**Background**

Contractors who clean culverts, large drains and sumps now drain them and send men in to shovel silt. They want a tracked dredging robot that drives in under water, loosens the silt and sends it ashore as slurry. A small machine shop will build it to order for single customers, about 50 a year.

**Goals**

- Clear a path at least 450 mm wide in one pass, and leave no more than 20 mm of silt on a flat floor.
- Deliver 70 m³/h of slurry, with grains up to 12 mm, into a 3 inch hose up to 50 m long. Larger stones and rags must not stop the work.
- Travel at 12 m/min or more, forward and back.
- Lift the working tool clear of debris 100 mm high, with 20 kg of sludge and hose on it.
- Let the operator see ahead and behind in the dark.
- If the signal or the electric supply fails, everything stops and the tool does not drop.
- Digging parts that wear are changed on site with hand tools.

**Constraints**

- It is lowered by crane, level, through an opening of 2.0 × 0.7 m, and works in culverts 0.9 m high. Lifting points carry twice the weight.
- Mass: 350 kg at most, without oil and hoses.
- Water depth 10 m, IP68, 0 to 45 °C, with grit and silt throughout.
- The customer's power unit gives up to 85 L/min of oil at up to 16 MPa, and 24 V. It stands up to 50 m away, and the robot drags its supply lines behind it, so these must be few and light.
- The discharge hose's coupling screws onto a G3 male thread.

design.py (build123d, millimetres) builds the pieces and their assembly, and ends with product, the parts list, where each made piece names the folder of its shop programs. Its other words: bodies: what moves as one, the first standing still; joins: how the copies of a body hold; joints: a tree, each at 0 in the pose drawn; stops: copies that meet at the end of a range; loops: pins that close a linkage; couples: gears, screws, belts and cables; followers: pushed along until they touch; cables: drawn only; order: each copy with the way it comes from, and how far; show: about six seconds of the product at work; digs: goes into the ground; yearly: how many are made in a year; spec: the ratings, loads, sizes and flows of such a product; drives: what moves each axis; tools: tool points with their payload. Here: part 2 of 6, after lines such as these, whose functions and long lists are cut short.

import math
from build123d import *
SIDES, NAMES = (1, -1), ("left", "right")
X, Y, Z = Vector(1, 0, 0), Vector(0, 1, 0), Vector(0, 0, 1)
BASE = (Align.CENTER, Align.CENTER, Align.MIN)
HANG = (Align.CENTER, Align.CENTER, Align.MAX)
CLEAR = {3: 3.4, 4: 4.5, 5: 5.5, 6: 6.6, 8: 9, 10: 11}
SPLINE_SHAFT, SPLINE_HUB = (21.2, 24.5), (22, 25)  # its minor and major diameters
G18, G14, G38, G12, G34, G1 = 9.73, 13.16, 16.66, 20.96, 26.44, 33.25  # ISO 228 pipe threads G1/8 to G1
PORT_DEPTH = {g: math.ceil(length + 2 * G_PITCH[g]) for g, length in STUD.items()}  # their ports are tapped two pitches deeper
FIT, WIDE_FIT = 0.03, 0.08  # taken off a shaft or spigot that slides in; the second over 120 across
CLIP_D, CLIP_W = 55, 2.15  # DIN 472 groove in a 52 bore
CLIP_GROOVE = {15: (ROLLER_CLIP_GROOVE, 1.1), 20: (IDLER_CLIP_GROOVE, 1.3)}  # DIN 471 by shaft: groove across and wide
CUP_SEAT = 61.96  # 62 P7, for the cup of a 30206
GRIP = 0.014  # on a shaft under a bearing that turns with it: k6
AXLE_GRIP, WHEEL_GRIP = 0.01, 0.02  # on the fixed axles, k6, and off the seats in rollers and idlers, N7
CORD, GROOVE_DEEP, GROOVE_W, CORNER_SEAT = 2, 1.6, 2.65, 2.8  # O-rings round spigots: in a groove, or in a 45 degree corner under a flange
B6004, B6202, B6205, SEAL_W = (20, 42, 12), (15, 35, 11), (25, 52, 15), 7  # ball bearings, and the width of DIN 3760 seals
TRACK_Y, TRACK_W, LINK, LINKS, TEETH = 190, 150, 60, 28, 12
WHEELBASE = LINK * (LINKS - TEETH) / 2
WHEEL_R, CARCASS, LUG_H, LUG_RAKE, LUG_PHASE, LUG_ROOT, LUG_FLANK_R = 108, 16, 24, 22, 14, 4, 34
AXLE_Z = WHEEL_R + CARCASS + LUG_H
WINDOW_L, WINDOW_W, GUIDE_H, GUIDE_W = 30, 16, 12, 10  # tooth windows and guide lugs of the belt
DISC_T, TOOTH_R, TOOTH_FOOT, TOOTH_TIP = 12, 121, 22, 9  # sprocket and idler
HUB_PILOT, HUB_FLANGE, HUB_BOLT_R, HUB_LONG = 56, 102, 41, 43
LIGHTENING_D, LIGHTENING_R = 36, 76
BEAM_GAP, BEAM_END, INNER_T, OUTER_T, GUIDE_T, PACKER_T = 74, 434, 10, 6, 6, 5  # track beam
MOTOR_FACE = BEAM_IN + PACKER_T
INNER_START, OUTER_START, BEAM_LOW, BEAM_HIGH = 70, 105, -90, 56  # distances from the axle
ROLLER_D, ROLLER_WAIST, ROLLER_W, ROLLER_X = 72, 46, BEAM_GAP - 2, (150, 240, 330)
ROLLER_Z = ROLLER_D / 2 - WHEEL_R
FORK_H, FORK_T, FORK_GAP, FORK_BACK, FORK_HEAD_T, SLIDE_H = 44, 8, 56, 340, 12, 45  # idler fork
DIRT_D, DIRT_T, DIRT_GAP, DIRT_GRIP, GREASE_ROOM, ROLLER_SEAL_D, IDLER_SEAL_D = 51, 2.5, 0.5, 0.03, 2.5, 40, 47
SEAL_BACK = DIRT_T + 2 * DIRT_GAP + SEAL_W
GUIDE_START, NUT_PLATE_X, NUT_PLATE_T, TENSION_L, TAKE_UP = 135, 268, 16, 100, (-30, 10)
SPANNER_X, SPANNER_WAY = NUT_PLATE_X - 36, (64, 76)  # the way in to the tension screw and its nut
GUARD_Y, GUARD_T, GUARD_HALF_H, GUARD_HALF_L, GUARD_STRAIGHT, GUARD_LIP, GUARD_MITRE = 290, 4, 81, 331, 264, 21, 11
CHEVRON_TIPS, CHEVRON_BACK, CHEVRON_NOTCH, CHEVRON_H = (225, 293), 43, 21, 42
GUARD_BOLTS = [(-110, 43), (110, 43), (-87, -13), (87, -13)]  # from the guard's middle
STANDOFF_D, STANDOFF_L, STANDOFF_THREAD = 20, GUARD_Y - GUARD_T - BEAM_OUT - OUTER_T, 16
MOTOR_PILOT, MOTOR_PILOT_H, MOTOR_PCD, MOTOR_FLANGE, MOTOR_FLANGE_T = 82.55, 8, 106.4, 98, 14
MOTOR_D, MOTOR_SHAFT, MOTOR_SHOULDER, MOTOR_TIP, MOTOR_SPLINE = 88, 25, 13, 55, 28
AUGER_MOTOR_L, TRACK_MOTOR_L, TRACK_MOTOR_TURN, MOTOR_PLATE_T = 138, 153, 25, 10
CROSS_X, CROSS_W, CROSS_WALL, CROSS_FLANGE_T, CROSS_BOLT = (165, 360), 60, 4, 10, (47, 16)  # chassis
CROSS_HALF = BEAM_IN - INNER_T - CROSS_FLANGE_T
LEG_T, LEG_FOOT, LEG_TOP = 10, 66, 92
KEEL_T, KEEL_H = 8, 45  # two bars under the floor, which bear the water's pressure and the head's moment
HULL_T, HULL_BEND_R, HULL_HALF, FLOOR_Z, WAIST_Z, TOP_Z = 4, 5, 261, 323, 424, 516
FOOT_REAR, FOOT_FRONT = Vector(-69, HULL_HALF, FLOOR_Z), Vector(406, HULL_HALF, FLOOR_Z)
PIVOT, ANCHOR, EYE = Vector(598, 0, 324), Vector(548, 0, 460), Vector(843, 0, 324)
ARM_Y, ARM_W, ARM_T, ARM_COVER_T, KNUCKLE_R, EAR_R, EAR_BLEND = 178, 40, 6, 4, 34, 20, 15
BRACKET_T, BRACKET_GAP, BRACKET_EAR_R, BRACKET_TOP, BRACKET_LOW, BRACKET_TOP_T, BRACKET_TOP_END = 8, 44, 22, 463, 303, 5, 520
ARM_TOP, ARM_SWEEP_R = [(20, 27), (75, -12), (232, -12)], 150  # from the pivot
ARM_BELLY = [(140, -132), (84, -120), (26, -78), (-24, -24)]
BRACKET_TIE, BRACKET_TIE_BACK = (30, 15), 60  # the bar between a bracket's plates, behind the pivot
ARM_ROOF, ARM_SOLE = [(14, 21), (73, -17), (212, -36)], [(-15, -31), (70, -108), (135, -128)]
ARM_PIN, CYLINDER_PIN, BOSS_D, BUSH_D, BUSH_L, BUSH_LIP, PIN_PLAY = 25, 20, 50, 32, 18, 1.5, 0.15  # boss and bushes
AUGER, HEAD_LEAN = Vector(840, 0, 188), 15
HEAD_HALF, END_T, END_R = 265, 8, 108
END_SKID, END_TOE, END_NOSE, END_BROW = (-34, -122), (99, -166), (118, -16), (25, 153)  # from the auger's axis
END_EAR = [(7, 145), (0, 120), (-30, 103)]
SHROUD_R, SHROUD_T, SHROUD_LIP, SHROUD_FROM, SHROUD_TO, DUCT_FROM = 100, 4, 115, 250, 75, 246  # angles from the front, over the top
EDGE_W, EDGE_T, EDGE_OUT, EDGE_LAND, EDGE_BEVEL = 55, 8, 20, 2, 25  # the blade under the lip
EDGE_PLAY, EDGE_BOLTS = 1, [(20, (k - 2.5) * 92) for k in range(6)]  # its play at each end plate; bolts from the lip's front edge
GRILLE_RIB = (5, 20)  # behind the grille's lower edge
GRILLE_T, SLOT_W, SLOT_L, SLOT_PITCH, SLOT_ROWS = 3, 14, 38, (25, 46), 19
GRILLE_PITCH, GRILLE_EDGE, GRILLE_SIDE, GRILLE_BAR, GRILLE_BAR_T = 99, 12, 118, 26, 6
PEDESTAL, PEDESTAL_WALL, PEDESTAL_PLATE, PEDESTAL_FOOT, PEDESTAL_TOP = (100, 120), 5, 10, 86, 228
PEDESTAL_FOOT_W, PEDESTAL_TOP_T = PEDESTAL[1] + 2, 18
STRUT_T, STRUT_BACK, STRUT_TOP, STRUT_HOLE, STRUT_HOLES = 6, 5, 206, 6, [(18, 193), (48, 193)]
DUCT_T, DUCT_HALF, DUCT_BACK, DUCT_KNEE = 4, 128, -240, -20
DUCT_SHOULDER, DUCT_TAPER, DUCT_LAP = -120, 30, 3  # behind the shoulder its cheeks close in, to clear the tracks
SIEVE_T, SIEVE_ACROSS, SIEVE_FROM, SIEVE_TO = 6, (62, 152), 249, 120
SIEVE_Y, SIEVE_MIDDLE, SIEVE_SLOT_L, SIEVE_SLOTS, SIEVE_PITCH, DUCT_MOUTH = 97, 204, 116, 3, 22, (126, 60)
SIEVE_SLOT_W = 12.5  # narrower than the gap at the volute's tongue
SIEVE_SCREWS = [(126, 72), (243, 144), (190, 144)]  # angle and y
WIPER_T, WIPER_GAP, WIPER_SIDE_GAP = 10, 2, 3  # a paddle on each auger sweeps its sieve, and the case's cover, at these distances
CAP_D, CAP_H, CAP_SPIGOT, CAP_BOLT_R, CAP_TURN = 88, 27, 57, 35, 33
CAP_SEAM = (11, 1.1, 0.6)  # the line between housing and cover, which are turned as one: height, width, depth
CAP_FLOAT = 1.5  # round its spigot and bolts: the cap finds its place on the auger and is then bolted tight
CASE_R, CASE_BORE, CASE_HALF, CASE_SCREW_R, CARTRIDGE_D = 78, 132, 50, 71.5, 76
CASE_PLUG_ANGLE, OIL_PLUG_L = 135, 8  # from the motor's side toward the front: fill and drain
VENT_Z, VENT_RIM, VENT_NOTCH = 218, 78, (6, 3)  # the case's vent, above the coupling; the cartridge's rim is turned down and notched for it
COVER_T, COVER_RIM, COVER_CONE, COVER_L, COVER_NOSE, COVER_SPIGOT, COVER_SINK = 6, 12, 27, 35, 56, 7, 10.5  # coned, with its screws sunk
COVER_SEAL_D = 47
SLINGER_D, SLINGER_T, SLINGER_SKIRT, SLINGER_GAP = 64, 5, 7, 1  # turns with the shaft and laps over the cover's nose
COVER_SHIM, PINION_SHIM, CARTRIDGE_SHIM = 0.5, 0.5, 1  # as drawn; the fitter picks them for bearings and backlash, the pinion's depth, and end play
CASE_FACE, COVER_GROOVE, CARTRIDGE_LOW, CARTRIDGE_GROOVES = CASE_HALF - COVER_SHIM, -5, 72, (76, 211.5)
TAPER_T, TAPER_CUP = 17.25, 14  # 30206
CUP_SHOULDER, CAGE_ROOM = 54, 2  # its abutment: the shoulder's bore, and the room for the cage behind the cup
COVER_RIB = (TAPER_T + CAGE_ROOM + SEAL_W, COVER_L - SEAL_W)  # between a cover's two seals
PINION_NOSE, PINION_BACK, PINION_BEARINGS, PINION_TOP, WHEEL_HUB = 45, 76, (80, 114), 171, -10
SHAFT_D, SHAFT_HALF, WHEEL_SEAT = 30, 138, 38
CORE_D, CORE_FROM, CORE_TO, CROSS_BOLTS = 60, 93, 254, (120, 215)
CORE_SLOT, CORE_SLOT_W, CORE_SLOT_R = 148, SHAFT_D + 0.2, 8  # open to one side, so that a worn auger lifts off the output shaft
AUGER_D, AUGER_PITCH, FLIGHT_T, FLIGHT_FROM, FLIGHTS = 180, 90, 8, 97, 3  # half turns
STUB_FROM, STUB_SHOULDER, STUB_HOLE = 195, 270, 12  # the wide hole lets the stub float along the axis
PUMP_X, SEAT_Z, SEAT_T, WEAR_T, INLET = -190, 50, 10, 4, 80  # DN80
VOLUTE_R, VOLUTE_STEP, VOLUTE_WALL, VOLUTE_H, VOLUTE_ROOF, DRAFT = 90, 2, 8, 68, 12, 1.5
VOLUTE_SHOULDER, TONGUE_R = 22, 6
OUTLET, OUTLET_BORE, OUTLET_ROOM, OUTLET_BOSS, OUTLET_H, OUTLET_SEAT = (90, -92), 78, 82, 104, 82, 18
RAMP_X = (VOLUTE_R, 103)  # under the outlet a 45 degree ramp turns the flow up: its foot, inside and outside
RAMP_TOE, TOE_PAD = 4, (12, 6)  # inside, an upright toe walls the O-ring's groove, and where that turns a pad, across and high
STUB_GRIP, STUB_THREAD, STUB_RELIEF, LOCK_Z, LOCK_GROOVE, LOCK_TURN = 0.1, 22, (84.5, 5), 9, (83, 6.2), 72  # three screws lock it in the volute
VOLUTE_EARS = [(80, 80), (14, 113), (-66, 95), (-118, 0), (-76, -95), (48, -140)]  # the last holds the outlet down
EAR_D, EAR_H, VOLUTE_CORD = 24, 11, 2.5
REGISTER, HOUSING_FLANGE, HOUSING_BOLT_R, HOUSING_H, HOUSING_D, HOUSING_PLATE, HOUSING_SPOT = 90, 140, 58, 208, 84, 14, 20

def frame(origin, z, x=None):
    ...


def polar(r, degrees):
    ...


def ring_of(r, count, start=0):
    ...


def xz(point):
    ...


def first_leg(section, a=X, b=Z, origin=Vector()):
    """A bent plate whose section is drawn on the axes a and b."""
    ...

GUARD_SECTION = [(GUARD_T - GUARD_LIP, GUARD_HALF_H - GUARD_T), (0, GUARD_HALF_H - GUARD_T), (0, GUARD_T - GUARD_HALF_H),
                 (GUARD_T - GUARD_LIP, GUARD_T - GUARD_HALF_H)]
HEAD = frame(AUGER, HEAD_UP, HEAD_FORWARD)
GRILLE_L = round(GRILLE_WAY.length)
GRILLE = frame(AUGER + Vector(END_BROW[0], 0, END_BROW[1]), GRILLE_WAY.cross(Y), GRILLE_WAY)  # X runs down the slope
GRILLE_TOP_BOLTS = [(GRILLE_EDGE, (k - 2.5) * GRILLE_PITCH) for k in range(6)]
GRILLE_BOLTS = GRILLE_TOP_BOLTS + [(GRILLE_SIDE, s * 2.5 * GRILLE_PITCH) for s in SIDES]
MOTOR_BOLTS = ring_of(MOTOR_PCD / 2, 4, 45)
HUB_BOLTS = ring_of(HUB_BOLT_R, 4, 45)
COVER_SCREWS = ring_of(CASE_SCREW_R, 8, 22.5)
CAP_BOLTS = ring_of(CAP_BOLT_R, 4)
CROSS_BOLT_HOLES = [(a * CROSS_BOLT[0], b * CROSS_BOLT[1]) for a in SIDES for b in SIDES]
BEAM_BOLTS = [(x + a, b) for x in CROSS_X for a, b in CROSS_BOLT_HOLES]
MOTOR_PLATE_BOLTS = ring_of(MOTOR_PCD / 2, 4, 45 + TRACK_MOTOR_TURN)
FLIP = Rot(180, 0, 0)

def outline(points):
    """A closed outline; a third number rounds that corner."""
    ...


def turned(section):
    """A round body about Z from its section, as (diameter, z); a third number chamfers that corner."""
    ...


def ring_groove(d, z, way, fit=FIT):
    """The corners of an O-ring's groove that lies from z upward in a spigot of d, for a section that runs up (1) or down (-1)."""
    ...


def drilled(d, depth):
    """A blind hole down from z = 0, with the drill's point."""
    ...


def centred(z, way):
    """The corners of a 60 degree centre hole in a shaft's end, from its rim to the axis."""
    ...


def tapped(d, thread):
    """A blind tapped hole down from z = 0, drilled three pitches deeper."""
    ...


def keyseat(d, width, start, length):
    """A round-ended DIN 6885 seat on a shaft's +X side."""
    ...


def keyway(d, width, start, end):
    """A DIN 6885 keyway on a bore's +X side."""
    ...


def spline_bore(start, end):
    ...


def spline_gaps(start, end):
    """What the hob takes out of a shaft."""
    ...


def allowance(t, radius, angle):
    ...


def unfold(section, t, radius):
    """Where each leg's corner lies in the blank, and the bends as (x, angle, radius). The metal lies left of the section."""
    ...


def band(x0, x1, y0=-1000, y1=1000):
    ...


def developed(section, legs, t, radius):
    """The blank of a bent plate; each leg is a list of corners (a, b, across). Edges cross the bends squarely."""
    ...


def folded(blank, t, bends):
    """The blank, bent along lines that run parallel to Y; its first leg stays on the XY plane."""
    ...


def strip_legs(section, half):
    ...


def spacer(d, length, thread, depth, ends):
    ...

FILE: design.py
# ================================================================ chassis and track units
def box_tube(width, height, wall, length):
    with BuildPart() as tube:
        with BuildSketch():
            RectangleRounded(width, height, 2 * wall)
            RectangleRounded(width - 2 * wall, height - 2 * wall, wall, mode=Mode.SUBTRACT)
        extrude(amount=length)
    return tube.part


def make_cross_tube():
    return box_tube(CROSS_W, CROSS_W, CROSS_WALL, 2 * CROSS_HALF)


def make_cross_flange():
    with BuildPart() as flange:
        with BuildSketch():
            RectangleRounded(2 * CROSS_BOLT[0] + 32, CROSS_W + 18, 8)
            Circle(12 / 2, mode=Mode.SUBTRACT)  # vents the tube while it is welded
            with Locations(*CROSS_BOLT_HOLES):
                Circle(CLEAR[10] / 2, mode=Mode.SUBTRACT)
        extrude(amount=CROSS_FLANGE_T)
    return flange.part


def make_hull_leg():
    height = FLOOR_Z - HULL_T - AXLE_Z - CROSS_W / 2
    half = [(LEG_FOOT, 0), (LEG_FOOT, height - KEEL_H - 40, 30), (LEG_TOP, height - KEEL_H), (LEG_TOP, height)]
    with BuildPart() as leg:
        with BuildSketch():
            add(outline(half + [(-p[0], *p[1:]) for p in half[::-1]]))
            with Locations((0, height / 2)):
                Circle(35, mode=Mode.SUBTRACT)
        extrude(amount=LEG_T)
    return leg.part


def make_keel():
    back, front = FOOT_REAR.X + HULL_BEND_R, FOOT_FRONT.X - HULL_BEND_R
    with BuildPart() as keel:
        with BuildSketch():
            add(outline([(back, 0), (back, -KEEL_H / 2, 5), (back + 50, -KEEL_H, 20), (front - 20, -KEEL_H, 20), (front, -KEEL_H / 2, 5), (front, 0)]))
        extrude(amount=KEEL_T)
    return keel.part


def beam_side(start):
    with BuildSketch() as side:
        add(outline([(start, -40, 8), (start + 40, BEAM_LOW, 8), (BEAM_END - 60, BEAM_LOW, 8), (BEAM_END, -42, 8), (BEAM_END, 42, 8),
                     (BEAM_END - 30, BEAM_HIGH, 8), (start, BEAM_HIGH, 8)]))
        with Locations(*[(x, ROLLER_Z) for x in ROLLER_X]):
            Circle(CLEAR[8] / 2, mode=Mode.SUBTRACT)
    return side.sketch


def make_inner_beam_plate():
    with BuildPart() as plate:
        with BuildSketch():
            add(beam_side(INNER_START))
            with Locations(*BEAM_BOLTS):
                Circle(10 / 2, mode=Mode.SUBTRACT)  # M10
        extrude(amount=INNER_T)
    return plate.part


def make_outer_beam_plate():
    with BuildPart() as plate:
        with BuildSketch():
            add(beam_side(OUTER_START))
            with Locations((SPANNER_X, 0)):
                RectangleRounded(*SPANNER_WAY, 8, mode=Mode.SUBTRACT)
        extrude(amount=OUTER_T)
    return plate.part


def make_motor_plate():
    with BuildPart() as plate:
        with BuildSketch():
            Circle(68)
            add(outline([(0, -68), (88, -68, 10), (108, -38, 10), (108, 50, 6), (0, 68)]))
            Circle(MOTOR_PILOT / 2, mode=Mode.SUBTRACT)
            with Locations(*MOTOR_PLATE_BOLTS):
                Circle(10 / 2, mode=Mode.SUBTRACT)  # M10
        extrude(amount=MOTOR_PLATE_T)
    return plate.part


def make_motor_packer():
    with BuildPart() as packer:  # between beam and motor plate, so that the two motors clear each other
        with BuildSketch():
            add(outline([(INNER_START + 4, -36, 4), (94, -56, 6), (114, -44, 8), (114, BEAM_HIGH - 4, 4), (INNER_START + 4, BEAM_HIGH - 4, 4)]))
        extrude(amount=PACKER_T)
    return packer.part


def make_fork_guide():
    with BuildPart() as guide:
        with BuildSketch():
            add(band(GUIDE_START, BEAM_END, -BEAM_GAP / 2, BEAM_GAP / 2))
            with Locations((BEAM_END, 0)):
                RectangleRounded(2 * (BEAM_END - FORK_BACK + 4), FORK_GAP, 6, mode=Mode.SUBTRACT)  # the idler runs here
            with Locations((SPANNER_X, BEAM_GAP / 2)):
                RectangleRounded(SPANNER_WAY[0], 2 * (BEAM_GAP - 12), 8, mode=Mode.SUBTRACT)  # a 24 mm spanner swings here
        extrude(amount=GUIDE_T)
    return guide.part


def make_nut_plate():
    with BuildPart() as plate:
        with BuildSketch():
            Rectangle(BEAM_GAP, SLIDE_H)
            Circle(16 / 2, mode=Mode.SUBTRACT)  # M16
        extrude(amount=NUT_PLATE_T)
    return plate.part


def make_fork_head():
    with BuildPart() as head:
        Box(FORK_GAP, FORK_H, FORK_HEAD_T, align=BASE)
    return head.part


def make_fork_bar():
    with BuildPart() as bar:
        with BuildSketch():
            Circle(FORK_H / 2)
            Rectangle(WHEELBASE - FORK_BACK + FORK_T, FORK_H, align=(Align.MAX, Align.CENTER))
            Circle(CLEAR[10] / 2, mode=Mode.SUBTRACT)
        extrude(amount=FORK_T)
    return bar.part


def make_guard_standoff():
    return spacer(STANDOFF_D, STANDOFF_L, 8, STANDOFF_THREAD, 1)


GUARD_STARTS, GUARD_BENDS = unfold(GUARD_SECTION, GUARD_T, HULL_BEND_R)


def blank_track_guard():
    middle, web = GUARD_STARTS[1] + GUARD_HALF_H - GUARD_T, GUARD_HALF_H - GUARD_T - HULL_BEND_R - 1
    with BuildSketch() as blank:
        add(developed(GUARD_SECTION, strip_legs(GUARD_SECTION, GUARD_STRAIGHT), GUARD_T, HULL_BEND_R))
        chamfer(blank.vertices().group_by(Axis.X)[0] + blank.vertices().group_by(Axis.X)[-1], GUARD_MITRE)  # the ends of both lips
        for s in SIDES:
            with BuildLine():
                ThreePointArc((middle - web, s * GUARD_STRAIGHT), (middle, s * GUARD_HALF_L), (middle + web, s * GUARD_STRAIGHT))
                Line((middle - web, s * GUARD_STRAIGHT), (middle + web, s * GUARD_STRAIGHT))
            make_face()
        for s in SIDES:
            for tip in CHEVRON_TIPS:
                back = s * (tip - CHEVRON_BACK - 4)
                add(outline([(middle, s * tip), (middle + CHEVRON_H + 4, back, 0.8), (middle, s * (tip - CHEVRON_NOTCH)), (middle - CHEVRON_H - 4, back, 0.8)]),
                    mode=Mode.SUBTRACT)
        with Locations(*[(middle - z, x) for x, z in GUARD_BOLTS]):
            Circle(10 / 2, mode=Mode.SUBTRACT)
    return blank.sketch


def make_track_guard():
    return folded(blank_track_guard(), GUARD_T, GUARD_BENDS)


def wheel_disc(r):
    with BuildSketch() as disc:
        Circle(r)
        Circle(HUB_PILOT / 2, mode=Mode.SUBTRACT)
        with Locations(*HUB_BOLTS):
            Circle(CLEAR[10] / 2, mode=Mode.SUBTRACT)
        with PolarLocations(LIGHTENING_R, 8):
            Circle(LIGHTENING_D / 2, mode=Mode.SUBTRACT)
    return disc.sketch


def make_sprocket():
    root = WHEEL_R - 2
    with BuildPart() as sprocket:
        with BuildSketch():
            add(wheel_disc(WHEEL_R))
            with PolarLocations(0, TEETH):
                add(outline([(root, -TOOTH_FOOT / 2), (TOOTH_R, -TOOTH_TIP / 2, 3), (TOOTH_R, TOOTH_TIP / 2, 3), (root, TOOTH_FOOT / 2)]))
        extrude(amount=DISC_T)
    return sprocket.part


def make_idler_disc():
    with BuildPart() as disc:
        with BuildSketch():
            add(wheel_disc(WHEEL_R))
        extrude(amount=DISC_T)
    return disc.part


HUB_SEAT = TRACK_Y - DISC_T / 2 - MOTOR_FACE - MOTOR_SHOULDER  # where the sprocket lies on its hub: on the centre line of belt, idler and rollers


def make_sprocket_hub():
    with BuildPart() as hub:
        add(turned([(MOTOR_SHAFT, 0, 0.5), (HUB_FLANGE, 0, 1), (HUB_FLANGE, HUB_SEAT, 1), (HUB_PILOT - FIT, HUB_SEAT), (HUB_PILOT - FIT, HUB_LONG, 1),
                    (MOTOR_SHAFT, HUB_LONG, 0.5)]))
        add(keyway(MOTOR_SHAFT, 8, 0, HUB_LONG), mode=Mode.SUBTRACT)
        with Locations(*HUB_BOLTS):
            Cylinder(10 / 2, HUB_SEAT, align=BASE, mode=Mode.SUBTRACT)  # M10
    return hub.part


IDLER_HALF, IDLER_FLANGE_T, IDLER_THREAD = FORK_GAP / 2 - 1, 13, 15
ROLLER_TREAD, ROLLER_THREAD = WINDOW_W / 2 + GUIDE_W + 2, 17
IDLER_RIB, ROLLER_RIB = (gap / 2 - SEAL_BACK - GREASE_ROOM - bearing[2] for gap, bearing in ((FORK_GAP, B6004), (BEAM_GAP, B6202)))


def wheel_bore(half, seal_d, bearing, rib, rib_d):
    """The corners of a wheel's inside from its +Z end down: a recess for the dirt guard, and seats for seal and bearing."""
    recess, floor, seat = DIRT_D + 2 * DIRT_GAP, half - DIRT_T - DIRT_GAP, bearing[1] - WHEEL_GRIP
    end = [(recess, half - 1), (recess, floor), (seal_d, floor, 0.5), (seal_d, half - SEAL_BACK), (seat, half - SEAL_BACK, 0.5), (seat, rib), (rib_d, rib)]
    return end + [(d, -z, *chamfered) for d, z, *chamfered in end[::-1]]


def make_idler_hub():
    seat, back, end = -DISC_T / 2, -DISC_T / 2 - IDLER_FLANGE_T, IDLER_HALF
    with BuildPart() as hub:  # seats for two 6004 and two seals
        add(turned([(HUB_PILOT, -end, 0.5), (HUB_PILOT, back), (HUB_FLANGE, back, 1), (HUB_FLANGE, seat, 1), (HUB_PILOT - FIT, seat), (HUB_PILOT - FIT, end, 0.5),
                    *wheel_bore(FORK_GAP / 2, IDLER_SEAL_D, B6004, IDLER_RIB, 35)]))
        with Locations(*[(x, y, back) for x, y in HUB_BOLTS]):
            Cylinder(10 / 2, seat - back, align=BASE, mode=Mode.SUBTRACT)  # M10
    return hub.part


def axle_groove(bearing, rib):
    """The groove outboard of a bearing, for the circlip that takes the wheel's side thrust: diameter, start and end"""
    root, width = CLIP_GROOVE[bearing[0]]
    return root, rib + bearing[2], rib + bearing[2] + width


def fixed_axle(bearing, collar, rib, half, thread, depth):
    d, (root, near, far) = bearing[0] + AXLE_GRIP, axle_groove(bearing, rib)
    end = [(collar, rib), (d, rib), (d, near), (root, near), (root, far), (d, far), (d, half, 0.8), (0, half)]
    with BuildPart() as shaft:  # hardened and ground, as the seals' lips run on it
        add(turned([(across, -z, *chamfered) for across, z, *chamfered in end[::-1]] + end))
        with Locations(Pos(0, 0, half), FLIP * Pos(0, 0, half)):
            add(tapped(thread, depth), mode=Mode.SUBTRACT)
    return shaft.part


def make_idler_axle():
    return fixed_axle(B6004, 25, IDLER_RIB, FORK_GAP / 2, 10, IDLER_THREAD)


def make_roller():
    end, tread = ROLLER_W / 2, ROLLER_TREAD
    with BuildPart() as roller:  # two treads beside the belt's guide lugs; seats for two 6202 and two seals
        add(turned([(ROLLER_D, -end, 1), (ROLLER_D, -tread, 1), (ROLLER_WAIST, -tread), (ROLLER_WAIST, tread), (ROLLER_D, tread, 1), (ROLLER_D, end, 1),
                    *wheel_bore(BEAM_GAP / 2, ROLLER_SEAL_D, B6202, ROLLER_RIB, 29)]))
    return roller.part


def make_roller_axle():
    return fixed_axle(B6202, 19, ROLLER_RIB, BEAM_GAP / 2, 8, ROLLER_THREAD)


# A dirt guard is pressed on each end of the axle; with the wheel's recess it makes a labyrinth, which is packed with grease.
def make_idler_guard():
    return round_shim(B6004[0] - DIRT_GRIP, DIRT_D, DIRT_T)


def make_roller_guard():
    return round_shim(B6202[0] - DIRT_GRIP, DIRT_D, DIRT_T)


# ================================================================ lift arms
ARM_EYE = xz(EYE - PIVOT)
ROOF_BENDS, SOLE_BENDS = unfold(ARM_ROOF, ARM_COVER_T, ARM_SWEEP_R)[1], unfold(ARM_SOLE, ARM_COVER_T, HULL_BEND_R)[1]


def make_arm_plate():
    with BuildPart() as plate:
        with BuildSketch() as side:
            add(outline([ARM_TOP[0], (*ARM_TOP[1], ARM_SWEEP_R), ARM_TOP[2], (ARM_EYE[0] + EAR_R - 1, 0), (ARM_EYE[0] + EAR_R, -50), ARM_BELLY[0],
                         *[(*p, 60) for p in ARM_BELLY[1:3]], ARM_BELLY[3]]))
            Circle(KNUCKLE_R)
            Circle(BOSS_D / 2 + 0.2, mode=Mode.SUBTRACT)
            with Locations(ARM_EYE):
                Circle(EAR_R)
                Circle(CYLINDER_PIN / 2, mode=Mode.SUBTRACT)
            fillet(side.vertices().sort_by_distance(ARM_TOP[2])[0], EAR_BLEND)
            with Locations(xz(AUGER - PIVOT)):
                Circle(SHROUD_R + SHROUD_T, mode=Mode.SUBTRACT)
        extrude(amount=ARM_T)
    return plate.part


def make_bracket_tie():
    with BuildPart() as tie:
        Box(BRACKET_TIE[0], BRACKET_GAP, BRACKET_TIE[1], align=BASE)
    return tie.part


def blank_arm_roof():
    return developed(ARM_ROOF, strip_legs(ARM_ROOF, ARM_W / 2 - ARM_T), ARM_COVER_T, ARM_SWEEP_R)


def make_arm_roof():
    return folded(blank_arm_roof(), ARM_COVER_T, ROOF_BENDS)


def blank_arm_sole():
    return developed(ARM_SOLE, strip_legs(ARM_SOLE, ARM_W / 2 - ARM_T), ARM_COVER_T, HULL_BEND_R)


def make_arm_sole():
    return folded(blank_arm_sole(), ARM_COVER_T, SOLE_BENDS)


def make_arm_boss():
    with BuildPart() as boss:
        add(turned([(BUSH_D, 0, 0.5), (BOSS_D, 0, 1), (BOSS_D, ARM_W, 1), (BUSH_D, ARM_W, 0.5)]))
    return boss.part


def make_arm_bush():
    with BuildPart() as bush:  # pressed in; the lip takes the side thrust
        add(turned([(ARM_PIN, BUSH_LIP, 0.5), (ARM_PIN, -BUSH_L, 0.5), (BUSH_D + 0.05, -BUSH_L, 0.5), (BUSH_D + 0.05, 0), (BUSH_D + 8, 0),
                    (BUSH_D + 8, BUSH_LIP)]))
    return bush.part


BRACKET_W, PIN_HEAD, PIN_THREAD, PIN_FLOAT = BRACKET_GAP + 2 * BRACKET_T, 5, 19, 0.5
GREASE_WAY, NIPPLE_THREAD = 4, 8


def headed_pin(d, fork):
    """Its head bears on z = 0; a washer is screwed to its tip, clear of the fork."""
    length = fork + PIN_FLOAT
    with BuildPart() as pin:
        add(turned([(0, PIN_HEAD), (d + 7, PIN_HEAD, 1), (d + 7, 0), (d - PIN_PLAY, 0), (d - PIN_PLAY, -length, 1), (0, -length)]))
        with Locations(FLIP * Pos(0, 0, length)):
            add(tapped(8, PIN_THREAD), mode=Mode.SUBTRACT)
    return pin.part


def make_arm_pin():
    with BuildPart() as pin:  # grease runs from the nipple to the gap between the bushes
        add(headed_pin(ARM_PIN, BRACKET_W))
        with Locations((0, 0, PIN_HEAD)):
            add([tapped(6, NIPPLE_THREAD), drilled(GREASE_WAY, PIN_HEAD + BRACKET_W / 2 + 1)], mode=Mode.SUBTRACT)
        with Locations(frame((0, 0, -BRACKET_W / 2), Y, X)):
            Cylinder(GREASE_WAY / 2, ARM_PIN + 1, mode=Mode.SUBTRACT)
    return pin.part


def make_anchor_pin():
    return headed_pin(CYLINDER_PIN, BRACKET_W)


def make_rod_pin():
    return headed_pin(CYLINDER_PIN, ARM_W)


END_WASHER_T = 4


def make_end_washer():
    with BuildPart() as washer:
        Cylinder(33 / 2, END_WASHER_T, align=BASE)
        Cylinder(CLEAR[8] / 2, END_WASHER_T, align=BASE, mode=Mode.SUBTRACT)
    return washer.part


# ================================================================ head
END_PLATE_BOLTS = ring_of(CAP_BOLT_R, 4, CAP_TURN)
HEAD_INSIDE = HEAD_HALF - END_T
SHROUD_ARC = allowance(SHROUD_T, SHROUD_R, SHROUD_FROM - SHROUD_TO)
SHROUD_BENDS = [(SHROUD_LIP + SHROUD_ARC / 2, SHROUD_TO - SHROUD_FROM, SHROUD_R)]
SHROUD_START = polar(SHROUD_R, SHROUD_FROM)
SHROUD_SECTION = [tuple(a + b for a, b in zip(SHROUD_START, polar(SHROUD_LIP, SHROUD_FROM + 90))), SHROUD_START]
DUCT_FRONT = -math.sqrt((SHROUD_R + SHROUD_T) ** 2 - SEAT_Z ** 2)  # where its roof meets the shroud
DUCT_SECTION = [polar(SHROUD_R + SHROUD_T, DUCT_FROM - HEAD_LEAN), (DUCT_BACK + DUCT_T, DUCT_KNEE), (DUCT_BACK + DUCT_T, SEAT_Z)]
DUCT_BENDS = unfold(DUCT_SECTION, DUCT_T, HULL_BEND_R)[1]
DUCT_SLOPE = (Vector(DUCT_SECTION[1]) - Vector(DUCT_SECTION[0])).normalized()
CHEEK_WAY = -Vector(polar(1, DUCT_TAPER))

def make_end_plate():
    with BuildPart() as plate:
        with BuildSketch():
            Circle(END_R)
            add(outline([polar(END_R, 208), (*END_SKID, 90), (*END_TOE, 6), END_NOSE, END_BROW, (*END_EAR[0], 6), (*END_EAR[1], 15), END_EAR[2]]))
            add(outline([END_NOSE, (END_NOSE[0] + 60, 0), (END_BROW[0] + 60, END_BROW[1]), END_BROW]), mode=Mode.SUBTRACT)  # the grille's seat
            Circle((CAP_SPIGOT + CAP_FLOAT) / 2, mode=Mode.SUBTRACT)
            with Locations(*END_PLATE_BOLTS):
                Circle(8 / 2, mode=Mode.SUBTRACT)  # M8
        extrude(amount=END_T)
    return plate.part


def blank_shroud():
    at = lambda angle: SHROUD_LIP + SHROUD_ARC * (SHROUD_FROM - angle) / (SHROUD_FROM - SHROUD_TO)
    behind_pedestal = 90 + HEAD_LEAN + math.degrees(math.asin(PEDESTAL[0] / 2 / SHROUD_R))
    with BuildSketch() as blank:
        add(band(0, at(SHROUD_TO), -HEAD_INSIDE, HEAD_INSIDE))
        with Locations(*[(at(SIEVE_MIDDLE), s * SIEVE_Y) for s in SIDES]):
            Rectangle(*DUCT_MOUTH, mode=Mode.SUBTRACT)
        with Locations(*EDGE_BOLTS):
            Circle(CLEAR[8] / 2, mode=Mode.SUBTRACT)
        add(band(at(behind_pedestal), at(SHROUD_TO), -PEDESTAL_FOOT_W / 2, PEDESTAL_FOOT_W / 2), mode=Mode.SUBTRACT)
    return blank.sketch


SHROUD = first_leg(SHROUD_SECTION, origin=AUGER)
SIEVE_R = SHROUD_R - SIEVE_T
SIEVE_L = allowance(SIEVE_T, SIEVE_R, SIEVE_FROM - SIEVE_TO)
SIEVE_BENDS = [(SIEVE_L / 2, SIEVE_TO - SIEVE_FROM, SIEVE_R)]
SIEVE_ROWS = [SIEVE_Y + (k - (SIEVE_SLOTS - 1) / 2) * SIEVE_PITCH for k in range(SIEVE_SLOTS)]
SIEVE_START = polar(SIEVE_R, SIEVE_FROM)
SIEVE = first_leg([SIEVE_START, tuple(a + b for a, b in zip(SIEVE_START, polar(1, SIEVE_FROM - 90)))], origin=AUGER)
SIEVE_SEATS = {s: [Pos(AUGER + Y * (s * y)) * Rot(0, 90 - angle, 0) * Pos(0, 0, SHROUD_R + SHROUD_T) for angle, y in SIEVE_SCREWS] for s in SIDES}


def make_shroud():
    with BuildPart() as shroud:
        add(folded(blank_shroud(), SHROUD_T, SHROUD_BENDS))
        with Locations(*[SHROUD.inverse() * seat for s in SIDES for seat in SIEVE_SEATS[s]]):
            Cylinder(CLEAR[6] / 2, 3 * SHROUD_T, mode=Mode.SUBTRACT)
    return shroud.part


def blank_sieve(side):
    with BuildSketch() as blank:
        add(band(0, SIEVE_L, *sorted(side * y for y in SIEVE_ACROSS)))
        with Locations(*[(allowance(SIEVE_T, SIEVE_R, SIEVE_FROM - SIEVE_MIDDLE), side * y) for y in SIEVE_ROWS]):
            Rectangle(SIEVE_SLOT_L, SIEVE_SLOT_W, mode=Mode.SUBTRACT)  # along the wiper's path, with no cross bar for a rag to hang on
    return blank.sketch


def ring_sector(inner, outer, start, end):
    with BuildSketch() as sector:
        with BuildLine():
            arcs = [CenterArc((0, 0), r, start, end - start) for r in (inner, outer)]
            for t in (0, 1):
                Line(arcs[0] @ t, arcs[1] @ t)
        make_face()
    return sector.sketch


def make_left_sieve():
    """Screwed into the shroud. Wiper and flight sweep it at every turn, and the water in the discharge hose flushes it back when the pump stops."""
    across = lambda y: Plane(SIEVE.inverse() * frame(AUGER + Y * y, -Y, X))
    half = SIEVE_SLOT_L / allowance(SIEVE_T, SIEVE_R, 2)
    with BuildPart() as plate:
        with BuildSketch(across(sum(SIEVE_ACROSS) / 2)):
            add(ring_sector(SIEVE_R, SHROUD_R, SIEVE_TO, SIEVE_FROM))
        extrude(amount=(SIEVE_ACROSS[1] - SIEVE_ACROSS[0]) / 2, both=True)
        with BuildSketch(*map(across, SIEVE_ROWS)):
            add(ring_sector(SIEVE_R - 1, SHROUD_R + 1, SIEVE_MIDDLE - half, SIEVE_MIDDLE + half))
        extrude(amount=SIEVE_SLOT_W / 2, both=True, mode=Mode.SUBTRACT)
        with Locations(*[SIEVE.inverse() * seat for seat in SIEVE_SEATS[1]]):
            Cylinder(6 / 2, 3 * (SHROUD_T + SIEVE_T), mode=Mode.SUBTRACT)  # M6
    return plate.part


def make_right_sieve():
    with BuildPart() as plate:
        mirror(make_left_sieve(), Plane.XZ)
    return plate.part


def make_cutting_edge():
    with BuildPart() as blade:
        with BuildSketch(Plane.XZ):
            add(outline([(0, 0), (EDGE_W, 0), (EDGE_W, EDGE_T), ((EDGE_T - EDGE_LAND) / math.tan(math.radians(EDGE_BEVEL)), EDGE_T), (0, EDGE_LAND)]))
        extrude(amount=HEAD_INSIDE - EDGE_PLAY, both=True)
        with Locations(*[(x + EDGE_OUT, y) for x, y in EDGE_BOLTS]):
            Cylinder(8 / 2, EDGE_T, align=BASE, mode=Mode.SUBTRACT)  # M8
    return blade.part


def duct_bottom(x):
    return DUCT_KNEE + (x - DUCT_SECTION[1][0]) * DUCT_SLOPE.Y / DUCT_SLOPE.X


def duct_half(x):
    return DUCT_HALF - max(DUCT_SHOULDER - x, 0) * CHEEK_WAY.Y / CHEEK_WAY.X


DUCT_SKIRT = duct_bottom(DUCT_SHOULDER) + (DUCT_T + DUCT_LAP) / DUCT_SLOPE.X


def make_duct_side():
    low = DUCT_SECTION[0]
    with BuildPart() as side:
        with BuildSketch():
            add(outline([(DUCT_SHOULDER, SEAT_Z), (DUCT_FRONT - 5, SEAT_Z), (DUCT_FRONT - 5, 0), (low[0] + 10, low[1] - 17), (DUCT_SHOULDER, DUCT_SKIRT)]))
            Circle(SHROUD_R + SHROUD_T, mode=Mode.SUBTRACT)
        extrude(amount=DUCT_T)
    return side.part


def make_duct_cheek():
    length = (DUCT_BACK - DUCT_LAP - DUCT_SHOULDER) / CHEEK_WAY.X
    with BuildPart() as cheek:
        with BuildSketch():
            add(outline([(0, SEAT_Z), (length, SEAT_Z), (length, DUCT_KNEE - 4, 8), (0, DUCT_SKIRT)]))
        extrude(amount=DUCT_T)
    return cheek.part


def blank_duct_floor():
    """Its outer face meets the cheeks."""
    (low, knee, top), behind = DUCT_SECTION, DUCT_T * DUCT_SLOPE.Y
    shoulder = DUCT_SHOULDER + behind
    slope = [(*low, DUCT_HALF), (shoulder, duct_bottom(shoulder), DUCT_HALF), (*knee, duct_half(knee[0] - behind))]
    back = [(*corner, duct_half(DUCT_BACK)) for corner in (knee, top)]
    return developed(DUCT_SECTION, [leg + [(x, z, -y) for x, z, y in leg[::-1]] for leg in (slope, back)], DUCT_T, HULL_BEND_R)


def make_duct_floor():
    return folded(blank_duct_floor(), DUCT_T, DUCT_BENDS)


PEDESTAL_TUBE_L = PEDESTAL_TOP - PEDESTAL_FOOT - PEDESTAL_PLATE - PEDESTAL_TOP_T


def make_pedestal_tube():
    return box_tube(*PEDESTAL, PEDESTAL_WALL, PEDESTAL_TUBE_L)


def pedestal_plate(width, t, lead_in):
    """Both plates are faced on the welded pedestal. The welded head is then set up on the foot's face, and both are bored from above."""
    with BuildPart() as plate:
        with BuildSketch():
            RectangleRounded(PEDESTAL[0], width, 2 * PEDESTAL_WALL)
            Circle(MOTOR_PILOT / 2, mode=Mode.SUBTRACT)
            with Locations(*MOTOR_BOLTS):
                Circle(CLEAR[10] / 2, mode=Mode.SUBTRACT)
        extrude(amount=t)
        chamfer(plate.edges().group_by(Axis.Z)[-1].filter_by(GeomType.CIRCLE).sort_by(SortBy.RADIUS)[-1], lead_in)
    return plate.part


def make_pedestal_foot():
    return pedestal_plate(PEDESTAL_FOOT_W, PEDESTAL_PLATE, CASE_LEAD_IN)


VENT_MOUTH, VENT_WAY = frame((0, PEDESTAL[1] / 2, VENT_Z - PEDESTAL_TOP + PEDESTAL_TOP_T), Y, X), 24


def make_pedestal_top():
    with BuildPart() as top:
        add(pedestal_plate(PEDESTAL[1], PEDESTAL_TOP_T, CORNER_SEAT))
        with Locations(VENT_MOUTH):
            add([tapped(G18, PORT_DEPTH[G18]), drilled(GREASE_WAY, VENT_WAY)], mode=Mode.SUBTRACT)  # Rp1/8
    return top.part


def make_grille_strut():
    on_head = lambda x: xz((HEAD.inverse() * GRILLE * Pos(x, 0, -GRILLE_BAR_T)).position)
    top, low = on_head(2), on_head(GRILLE_BAR - 2)
    with BuildPart() as strut:
        with BuildSketch():
            add(outline([(STRUT_BACK, low[1]), low, top, (top[0], STRUT_TOP, 4), (STRUT_BACK, STRUT_TOP, 4)]))
            with Locations(*STRUT_HOLES):
                Circle(STRUT_HOLE / 2, mode=Mode.SUBTRACT)
        extrude(amount=STRUT_T)
    return strut.part


def make_grille_bar():
    with BuildPart() as bar:
        with BuildSketch():
            Rectangle(GRILLE_BAR, 2 * HEAD_INSIDE, align=(Align.MIN, Align.CENTER))
            with Locations(*GRILLE_TOP_BOLTS):
                Circle(6 / 2, mode=Mode.SUBTRACT)  # M6
        extrude(amount=GRILLE_BAR_T)
    return bar.part


def make_grille_tab():
    with BuildPart() as tab:
        with BuildSketch():
            Rectangle(GRILLE_BAR, 2 * (HEAD_INSIDE - GRILLE_BOLTS[-2][1]))
            Circle(6 / 2, mode=Mode.SUBTRACT)  # M6
        extrude(amount=GRILLE_BAR_T)
    return tab.part


def make_grille():
    first, last = GRILLE_BAR + 1, GRILLE_L - 9
    with BuildPart() as grille:
        with BuildSketch():
            RectangleRounded(GRILLE_L, 2 * HEAD_HALF - 4, 3, align=(Align.MIN, Align.CENTER))
            for row in range(SLOT_ROWS):
                for k in range(4):
                    start = first + (k - row % 2 / 2) * SLOT_PITCH[1]
                    start, end = max(start, first), min(start + SLOT_L, last)
                    with Locations(((start + end) / 2, (row - SLOT_ROWS // 2) * SLOT_PITCH[0])):
                        RectangleRounded(end - start, SLOT_W, 4, mode=Mode.SUBTRACT)
            with Locations(*GRILLE_BOLTS):
                Circle(7 / 2, mode=Mode.SUBTRACT)
        extrude(amount=GRILLE_T)
    return grille.part


def make_grille_rib():
    with BuildPart() as rib:
        Box(GRILLE_RIB[0], 2 * HEAD_INSIDE - 6, GRILLE_RIB[1], align=HANG)
    return rib.part


CAP_BEARING = STUB_SHOULDER - HEAD_HALF
CAP_FLOOR, CAP_HOLE = CAP_BEARING + 15, 8 + CAP_FLOAT


def make_bearing_cap():
    seam, width, depth = CAP_SEAM
    with BuildPart() as cap:  # holds a seal, a circlip and a 6205
        add(turned([(0, CAP_H), (CAP_D, CAP_H, 1.5), (CAP_D, seam + width), (CAP_D - 2 * depth, seam + width), (CAP_D - 2 * depth, seam), (CAP_D, seam),
                    (CAP_D, 0), (CAP_SPIGOT - 0.1, 0), (CAP_SPIGOT - 0.1, -END_T + 1, 0.5), (52, -END_T + 1, 0.5), (52, CAP_BEARING - CLIP_W),
                    (CLIP_D, CAP_BEARING - CLIP_W), (CLIP_D, CAP_BEARING), (52, CAP_BEARING), (52, CAP_FLOOR), (44, CAP_FLOOR), (44, CAP_FLOOR + 2),
                    (0, CAP_FLOOR + 2)]))
        with Locations(*CAP_BOLTS):
            Cylinder(CAP_HOLE / 2, CAP_H, align=BASE, mode=Mode.SUBTRACT)
    return cap.part


# ================================================================ bevel gearbox and auger
CASE_THREAD, COVER_THREAD, CASE_LEAD_IN = 17, 12, 0.8
CASE_PLUG = Rot(0, 0, CASE_PLUG_ANGLE) * frame((CASE_R, 0, 0), X, Z)  # Z points outward


def case_outline():
    top = PEDESTAL[0] / 2
    with BuildSketch() as shape:
        Circle(CASE_R)
        add(outline([polar(CASE_R, 66), polar(CASE_R, -66), (PEDESTAL_FOOT, -top + 2), (PEDESTAL_FOOT, top - 2)]))
    return shape.sketch


def make_gear_case():
    """Drawn along the auger's axis, with +X toward the motor. Fluid grease is pumped in at the plug, up through the pinion's bearings
    and over the coupling, until it runs clean from the vent's hole in the pedestal; there it is also checked and topped up."""
    with BuildPart() as case:
        with BuildSketch(Plane.XY.offset(-CASE_FACE)):
            add(case_outline())
            Circle(CASE_BORE / 2, mode=Mode.SUBTRACT)
        extrude(amount=2 * CASE_FACE)
        chamfer([edge for edge in case.edges().filter_by(GeomType.CIRCLE) if abs(edge.radius - CASE_BORE / 2) < 0.01], CASE_LEAD_IN)
        with Locations(frame((PEDESTAL_FOOT, 0, 0), X, Y)):
            add(turned([(0, 0), (CARTRIDGE_D + 2 * CASE_LEAD_IN, 0), (CARTRIDGE_D, -CASE_LEAD_IN), (CARTRIDGE_D, -PEDESTAL_FOOT), (0, -PEDESTAL_FOOT)]),
                mode=Mode.SUBTRACT)
            with Locations(*MOTOR_BOLTS):
                add(tapped(10, CASE_THREAD), mode=Mode.SUBTRACT)
        with Locations(CASE_PLUG):
            Cylinder(G18 / 2, CASE_R / 2, align=HANG, mode=Mode.SUBTRACT)  # Rp1/8
        with Locations(*[end * Pos(x, y, CASE_FACE) for end in (Location(), FLIP) for x, y in COVER_SCREWS]):
            add(tapped(6, COVER_THREAD), mode=Mode.SUBTRACT)
    return case.part


def make_case_cover():
    cup, rib, cage = TAPER_T - TAPER_CUP, COVER_RIB, TAPER_T + CAGE_ROOM
    with BuildPart() as cover:  # holds a 30206, and two seals back to back on a rib, with grease between them
        add(turned([(CASE_BORE - 14, -COVER_SPIGOT, 0.5), (CASE_BORE - WIDE_FIT, -COVER_SPIGOT, 0.5),
                    *ring_groove(CASE_BORE, COVER_GROOVE, 1, WIDE_FIT), (CASE_BORE - WIDE_FIT, 0),
                    (2 * CASE_R, 0), (2 * CASE_R, COVER_RIM, 0.5), (CASE_BORE - 1, COVER_RIM), (SLINGER_D + 2, COVER_CONE), (COVER_NOSE, COVER_CONE),
                    (COVER_NOSE, COVER_L, 0.5), (COVER_SEAL_D, COVER_L, 0.5), (COVER_SEAL_D, rib[1]), (36, rib[1]), (36, rib[0]), (COVER_SEAL_D, rib[0]),
                    (COVER_SEAL_D, cage, 0.5), (CUP_SHOULDER, cage), (CUP_SHOULDER, TAPER_T), (CUP_SEAT, TAPER_T), (CUP_SEAT, cup, 0.5),
                    (CASE_BORE - 14, cup)]))
        with Locations(*[(x, y, COVER_RIM) for x, y in COVER_SCREWS]):
            CounterBoreHole(CLEAR[6] / 2, COVER_SINK / 2, COVER_RIM - COVER_T)
    return cover.part


def make_slinger():
    bore, skirt = SHAFT_D - FIT, COVER_NOSE + SLINGER_GAP
    with BuildPart() as ring:  # pressed on; its skirt keeps grit and fibres off the seal
        add(turned([(bore, 0, 0.5), (skirt, 0), (skirt, -SLINGER_SKIRT, 0.5), (SLINGER_D, -SLINGER_SKIRT, 0.5), (SLINGER_D, SLINGER_T, 1),
                    (bore, SLINGER_T)]))
    return ring.part


def make_cover_shim():
    with BuildPart() as shim:
        with BuildSketch():
            Circle(CASE_R)
            Circle(CASE_BORE / 2 + 0.25, mode=Mode.SUBTRACT)
            with Locations(*COVER_SCREWS):
                Circle(CLEAR[6] / 2, mode=Mode.SUBTRACT)
        extrude(amount=COVER_SHIM)
    return shim.part


CARTRIDGE_SHOULDER, CARTRIDGE_TOP = PEDESTAL_FOOT + PINION_SHIM, PEDESTAL_TOP - MOTOR_PILOT_H - CARTRIDGE_SHIM


def make_pinion_cartridge():
    low, shoulder, top, neck = CARTRIDGE_LOW, CARTRIDGE_SHOULDER, CARTRIDGE_TOP, MOTOR_PILOT
    rib = (PINION_BEARINGS[0] + TAPER_T, PINION_BEARINGS[1])
    with BuildPart() as sleeve:  # shares the motor's bore, centres the case and seats on it; the motor's pilot holds it down, through a shim
        add(turned([(CUP_SEAT, low, 0.5), (CARTRIDGE_D - FIT, low, 1), *ring_groove(CARTRIDGE_D, CARTRIDGE_GROOVES[0], 1), (CARTRIDGE_D - FIT, shoulder),
                    (neck - FIT, shoulder, 0.5), *ring_groove(neck, CARTRIDGE_GROOVES[1], 1), (neck - FIT, top - VENT_NOTCH[1], 0.5),
                    (VENT_RIM, top - VENT_NOTCH[1]), (VENT_RIM, top), (70, top, 0.5), (70, rib[1] + TAPER_CUP + 4), (CUP_SEAT, rib[1] + TAPER_CUP),
                    (CUP_SEAT, rib[1]), (CUP_SHOULDER, rib[1]), (CUP_SHOULDER, rib[0]), (CUP_SEAT, rib[0])]))
        with Locations((0, 0, top)):
            Box(VENT_NOTCH[0], neck, VENT_NOTCH[1], align=HANG, mode=Mode.SUBTRACT)
    return sleeve.part


def round_shim(bore, d, t):
    with BuildPart() as shim:
        with BuildSketch():
            Circle(d / 2)
            Circle(bore / 2, mode=Mode.SUBTRACT)
        extrude(amount=t)
    return shim.part


def make_cartridge_shim():
    return round_shim(68, 82, CARTRIDGE_SHIM)


def make_pinion_shim():
    return round_shim(CARTRIDGE_D + 0.4, 82, PINION_SHIM)


PINION_NUT = PINION_BEARINGS[1] + TAPER_T
PINION_STEP, PINION_RELIEF, NOSE_THREAD = 140, 27.5, 18
RUN_OUT, NECK_D, NECK_R = 15, 21, 1.5  # necks behind both splines, where the hob runs out
PINION_SPLINES = [(PINION_NOSE, PINION_BACK - RUN_OUT), (PINION_STEP + RUN_OUT, PINION_TOP)]
OUTPUT_KEY = (WHEEL_SEAT, 10, WHEEL_HUB + 2, 56)  # shaft, width, start, length


def make_pinion_shaft():
    (_, low), (high, _), tip = *PINION_SPLINES, SPLINE_SHAFT[1]
    with BuildPart() as shaft:  # M30 x 1.5 for the nut that sets the bearings
        add(turned([(0, PINION_NOSE), (tip, PINION_NOSE, 0.8), (tip, low), (NECK_D, low), (NECK_D, PINION_BACK), (38, PINION_BACK), (38, PINION_BEARINGS[0]),
                    (SHAFT_D + GRIP, PINION_BEARINGS[0]),
                    (SHAFT_D + GRIP, PINION_NUT - 4), (PINION_RELIEF, PINION_NUT - 4), (PINION_RELIEF, PINION_NUT), (SHAFT_D, PINION_NUT),
                    (SHAFT_D, PINION_STEP, 1), (NECK_D, PINION_STEP), (NECK_D, high), (tip, high), (tip, PINION_TOP, 0.8), *centred(PINION_TOP, 1)]))
        fillet([edge for edge in shaft.edges().filter_by(GeomType.CIRCLE) if abs(2 * edge.radius - NECK_D) < 0.01], NECK_R)
        for span in PINION_SPLINES:
            add(spline_gaps(span[0] - NECK_R, span[1] + NECK_R), mode=Mode.SUBTRACT)
        with Locations(Pos(0, 0, PINION_NOSE) * FLIP):
            add(tapped(8, NOSE_THREAD), mode=Mode.SUBTRACT)
    return shaft.part


AUGER_COUPLING_D, AUGER_COUPLING_L, COUPLING_SPLINE = 38, 74.5, 58


def coupling_blank():
    bore, mouth = SPLINE_HUB[0] - 0.2, SPLINE_HUB[1] + 0.5
    return turned([(bore, 0, 1), (AUGER_COUPLING_D, 0, 1), (AUGER_COUPLING_D, AUGER_COUPLING_L, 1), (mouth, AUGER_COUPLING_L, 0.5),
                   (mouth, COUPLING_SPLINE + 2), (bore, COUPLING_SPLINE)])


def make_auger_coupling():
    with BuildPart() as sleeve:  # floats on both splines, in the case's grease
        add(coupling_blank())
        add(spline_bore(0, AUGER_COUPLING_L), mode=Mode.SUBTRACT)
    return sleeve.part


OUTPUT_COLLAR = 45


def make_output_shaft():
    end, seat, step = SHAFT_D - 2 * FIT, SHAFT_D + GRIP, CASE_HALF + COVER_L + SLINGER_GAP + SLINGER_T
    with BuildPart() as shaft:
        add(turned([*centred(-SHAFT_HALF, -1)[::-1], (end, -SHAFT_HALF, 1.5), (end, -step), (seat, -step), (seat, -CASE_HALF), (OUTPUT_COLLAR, -CASE_HALF, 1),
                    (OUTPUT_COLLAR, WHEEL_HUB), (WHEEL_SEAT - FIT, WHEEL_HUB),
                    (WHEEL_SEAT - FIT, CASE_HALF - 0.5, 0.5), (seat, CASE_HALF - 0.5), (seat, step), (end, step), (end, SHAFT_HALF, 1.5),
                    *centred(SHAFT_HALF, 1)]))
        add(keyseat(*OUTPUT_KEY), mode=Mode.SUBTRACT)
        with Locations(*[Pos(0, 0, s * CROSS_BOLTS[0]) * Rot(90, 0, 0) for s in SIDES]):
            Cylinder(10.2 / 2, SHAFT_D, mode=Mode.SUBTRACT)
    return shaft.part


CORE_SEAT = CORE_D / 2 - 5


def make_auger_core():
    with BuildPart() as core:
        add(turned([(SHAFT_D, CORE_FROM, 1), (CORE_D, CORE_FROM, 1), (CORE_D, CORE_TO, 1), (SHAFT_D, CORE_TO, 1)]))
        with BuildSketch(Plane.YZ):
            with Locations((0, CORE_SLOT)):
                RectangleRounded(CORE_SLOT_W, CORE_SLOT, CORE_SLOT_R, align=(Align.CENTER, Align.MAX))
        extrude(amount=-CORE_D, mode=Mode.SUBTRACT)
        for z in CROSS_BOLTS:
            with Locations(frame((0, 0, z), Y, X)):
                Cylinder(10.2 / 2, CORE_D, align=BASE, mode=Mode.SUBTRACT)
                Cylinder(10 / 2, CORE_D, align=HANG, mode=Mode.SUBTRACT)  # M10
                with Locations((0, 0, CORE_SEAT)):
                    Cylinder(18 / 2, CORE_D, align=BASE, mode=Mode.SUBTRACT)  # spot face
    return core.part


def flight_section(r0, r1):
    """Radius and half the height along the axis of a plate of even thickness."""
    return [(r, FLIGHT_T / 2 * math.hypot(1, AUGER_PITCH / (2 * math.pi * r))) for r in (r0, r0 + 8, r0 + 25, r1)]


def helical(section, hand, degrees):
    """A section in the XZ plane, screwed about Z."""
    with BuildPart() as body:
        with BuildSketch(Plane.XZ):
            add(outline(section))
        sweep(path=Edge.make_helix(AUGER_PITCH, AUGER_PITCH * degrees / 360, CORE_D / 2, lefthand=hand < 0), is_frenet=True)
    return body.part


def flight(hand):
    edge = flight_section(CORE_D / 2 + 0.2, AUGER_D / 2)
    return helical(edge + [(r, -h) for r, h in edge[::-1]], hand, 179.7)  # half a turn less a root gap, butt-welded to the next


def make_right_hand_flight():
    return flight(1)


def make_left_hand_flight():
    return flight(-1)


def make_wiper():
    """Drawn as radius and distance along the auger. It stands on the core, and butts against the first flight a quarter turn from its start."""
    tip, inner, hub = SIEVE_R - WIPER_GAP, CASE_HALF + COVER_RIM + WIPER_SIDE_GAP, SLINGER_D / 2 + WIPER_SIDE_GAP
    flank = [(r, FLIGHT_FROM + AUGER_PITCH * (0.25 - math.atan(WIPER_T / 2 / r) / (2 * math.pi)) - h) for r, h in flight_section(CORE_D / 2, tip)]
    with BuildPart() as wiper:
        with BuildSketch():
            add(outline([*flank, (tip, inner), (CASE_BORE / 2 + 1, inner), (hub, CASE_HALF + COVER_CONE + WIPER_SIDE_GAP), (hub, CORE_FROM + 1, 2),
                         (CORE_D / 2, CORE_FROM + 1)]))
        extrude(amount=WIPER_T)
    return wiper.part


def make_auger_stub():
    tip = STUB_SHOULDER + 15
    with BuildPart() as stub:
        add(turned([(0, STUB_FROM), (SHAFT_D - FIT, STUB_FROM, 1.5), (SHAFT_D - FIT, STUB_SHOULDER, 0.8), (25 + GRIP, STUB_SHOULDER), (25 + GRIP, tip, 0.8),
                    (0, tip)]))
        with Locations(Pos(0, 0, CROSS_BOLTS[1]) * Rot(90, 0, 0)):
            Cylinder(STUB_HOLE / 2, SHAFT_D, mode=Mode.SUBTRACT)
    return stub.part


# ================================================================ slurry pump
def round_about(centre, r, *angles):
    return [Vector(centre) + Vector(polar(r, angle)) for angle in angles]


def outlet_from(grow):
    """The angle at which the straight from the spiral's end touches the outlet."""
    back = Vector(VOLUTE_STEP, -VOLUTE_R - grow - 6 * VOLUTE_STEP) - Vector(OUTLET)
    return math.degrees(math.atan2(back.Y, back.X) + math.acos((OUTLET_ROOM / 2 + grow) / back.length))


def volute_spiral(grow):
    """Three quarter circles that widen anticlockwise from the front, and the straight to the outlet, moved outward by grow."""
    e, r = VOLUTE_STEP, VOLUTE_R + grow
    with BuildLine(mode=Mode.PRIVATE) as spiral:
        for k, centre in enumerate(((-e, e), (-e, -e), (e, -e))):
            arc = ThreePointArc(*round_about(centre, r + (2 * k + 1) * e, 90 * k, 90 * k + 45, 90 * k + 90))
        Line(arc @ 1, *round_about(OUTLET, OUTLET_ROOM / 2 + grow, outlet_from(grow)))
    return spiral.edges()


def volute_outline(grow):
    """At the foot its front is straight, to clear the shroud."""
    front, outlet = VOLUTE_R + grow, OUTLET_ROOM / 2 + grow
    with BuildSketch() as shape:
        with BuildLine():
            add(volute_spiral(grow))
            arc = ThreePointArc(*round_about(OUTLET, outlet, outlet_from(grow), -100, -math.degrees(math.acos(max(front - OUTLET[0], 0) / outlet))))
            Line(arc @ 1, (front, VOLUTE_STEP))
        make_face()
    return shape.sketch


def volute_passage(grow):
    """It runs on round the outlet to the tongue."""
    e, outlet, tongue = VOLUTE_STEP, OUTLET_ROOM / 2 + grow, TONGUE_R - grow
    centre, r = Vector(-e, e), VOLUTE_R + e + grow
    apart = Vector(OUTLET) - centre
    spread = math.acos(((r + tongue) ** 2 + apart.length ** 2 - (outlet + tongue) ** 2) / (2 * (r + tongue) * apart.length))
    outward = apart.normalized().rotate(Axis.Z, math.degrees(spread))
    flank = Vector(OUTLET) + (outward * (r + tongue) - apart).normalized() * outlet
    with BuildSketch() as shape:
        with BuildLine():
            add(volute_spiral(grow))
            ThreePointArc(*round_about(OUTLET, outlet, outlet_from(grow), 0), flank)
            RadiusArc(flank, centre + outward * r, tongue)
            RadiusArc(centre + outward * r, centre + X * r, -r)
        make_face()
    return shape.sketch


def volute_cord_path():
    """The middle of the volute's wall, with its two corners rounded."""
    with BuildSketch() as path:
        add(volute_outline((VOLUTE_WALL + 1) / 2))
        fillet([path.vertices().sort_by_distance(near)[0] for near in ((0, -VOLUTE_R), (2 * VOLUTE_R, -2 * VOLUTE_R))], 4 * VOLUTE_CORD)
    return path.sketch


def ear_outline(at, grow):
    """It stands out from the scroll or from the outlet, whichever is nearer."""
    inward = min((Vector(hub) - Vector(at) for hub in ((0, 0), OUTLET)), key=lambda way: way.length)
    with BuildSketch() as ear:
        SlotCenterPoint(Vector(at) + inward * 0.1, at, EAR_D + 2 * grow)
    return ear.sketch


TAPER = math.tan(math.radians(DRAFT))


def drafted(section, z0, z1, grow=0, round_end=0):
    """A casting's wall from z0 to z1, narrowing away from z0; section(grow) draws it."""
    level = lambda z, inset=0: Pos(0, 0, z) * section(grow - abs(z - z0) * TAPER - inset).face()
    with BuildPart() as wall:
        loft([level(z0), level(z1 - round_end)], ruled=True)
        if round_end:
            loft([level(z1 - round_end + rise, round_end - out) for out, rise in (polar(round_end, angle) for angle in (0, 45, 90))])
    return wall.part


def draft_cone(d, low, high):
    """d is its diameter at z = 0."""
    return turned([(0, low), (d - 2 * low * TAPER, low), (d - 2 * high * TAPER, high), (0, high)])


def under_ramp(x, toe=0):
    """What lies ahead of and below the ramp that rises from its toe, at x on the volute's foot."""
    with BuildPart() as wedge:
        with BuildSketch(Plane.XZ):
            add(outline([(x, -OUTLET_H), (x + OUTLET_H, -OUTLET_H), (x + OUTLET_H, OUTLET_H + toe), (x, toe)]))
        extrude(amount=2 * VOLUTE_R)
    return wedge.part


def volute_outside(stock=0, ramp=True):
    """Stock lies on the faces that are machined."""
    with BuildPart() as casting:
        add(drafted(volute_outline, -stock, VOLUTE_H - 2, VOLUTE_WALL + 1 + stock * TAPER, VOLUTE_SHOULDER))
        add(draft_cone(HOUSING_FLANGE + 4, -stock, VOLUTE_H + stock))
        with Locations(OUTLET):
            add(draft_cone(OUTLET_BOSS + 2, -stock, OUTLET_H + stock))
        for ear in VOLUTE_EARS:
            add(drafted(lambda grow: ear_outline(ear, grow), -stock, EAR_H + 1.5, stock * TAPER))
        if ramp:
            add(under_ramp(RAMP_X[1]), mode=Mode.SUBTRACT)
    return casting.part


def volute_room(stock=0):
    with BuildPart() as room:
        add(drafted(volute_passage, -stock, VOLUTE_H - VOLUTE_ROOF, stock * TAPER, ROOM_SHOULDER))
        add(under_ramp(RAMP_X[0], RAMP_TOE), mode=Mode.SUBTRACT)
        with Locations((RAMP_X[0], OUTLET[1] - OUTLET_ROOM / 2)):
            add(draft_cone(TOE_PAD[0], -stock, TOE_PAD[1]), mode=Mode.SUBTRACT)
    return room.part


ROOM_SHOULDER = VOLUTE_SHOULDER - VOLUTE_WALL - 2
OUTLET_DEEP = OUTLET_H - VOLUTE_H + VOLUTE_ROOF + ROOM_SHOULDER
LOCKS = [Pos(*OUTLET, OUTLET_H - OUTLET_SEAT + LOCK_Z) * Rot(0, 0, LOCK_TURN + 120 * k) * Rot(0, 90, 0) for k in range(3)]  # Z points outward
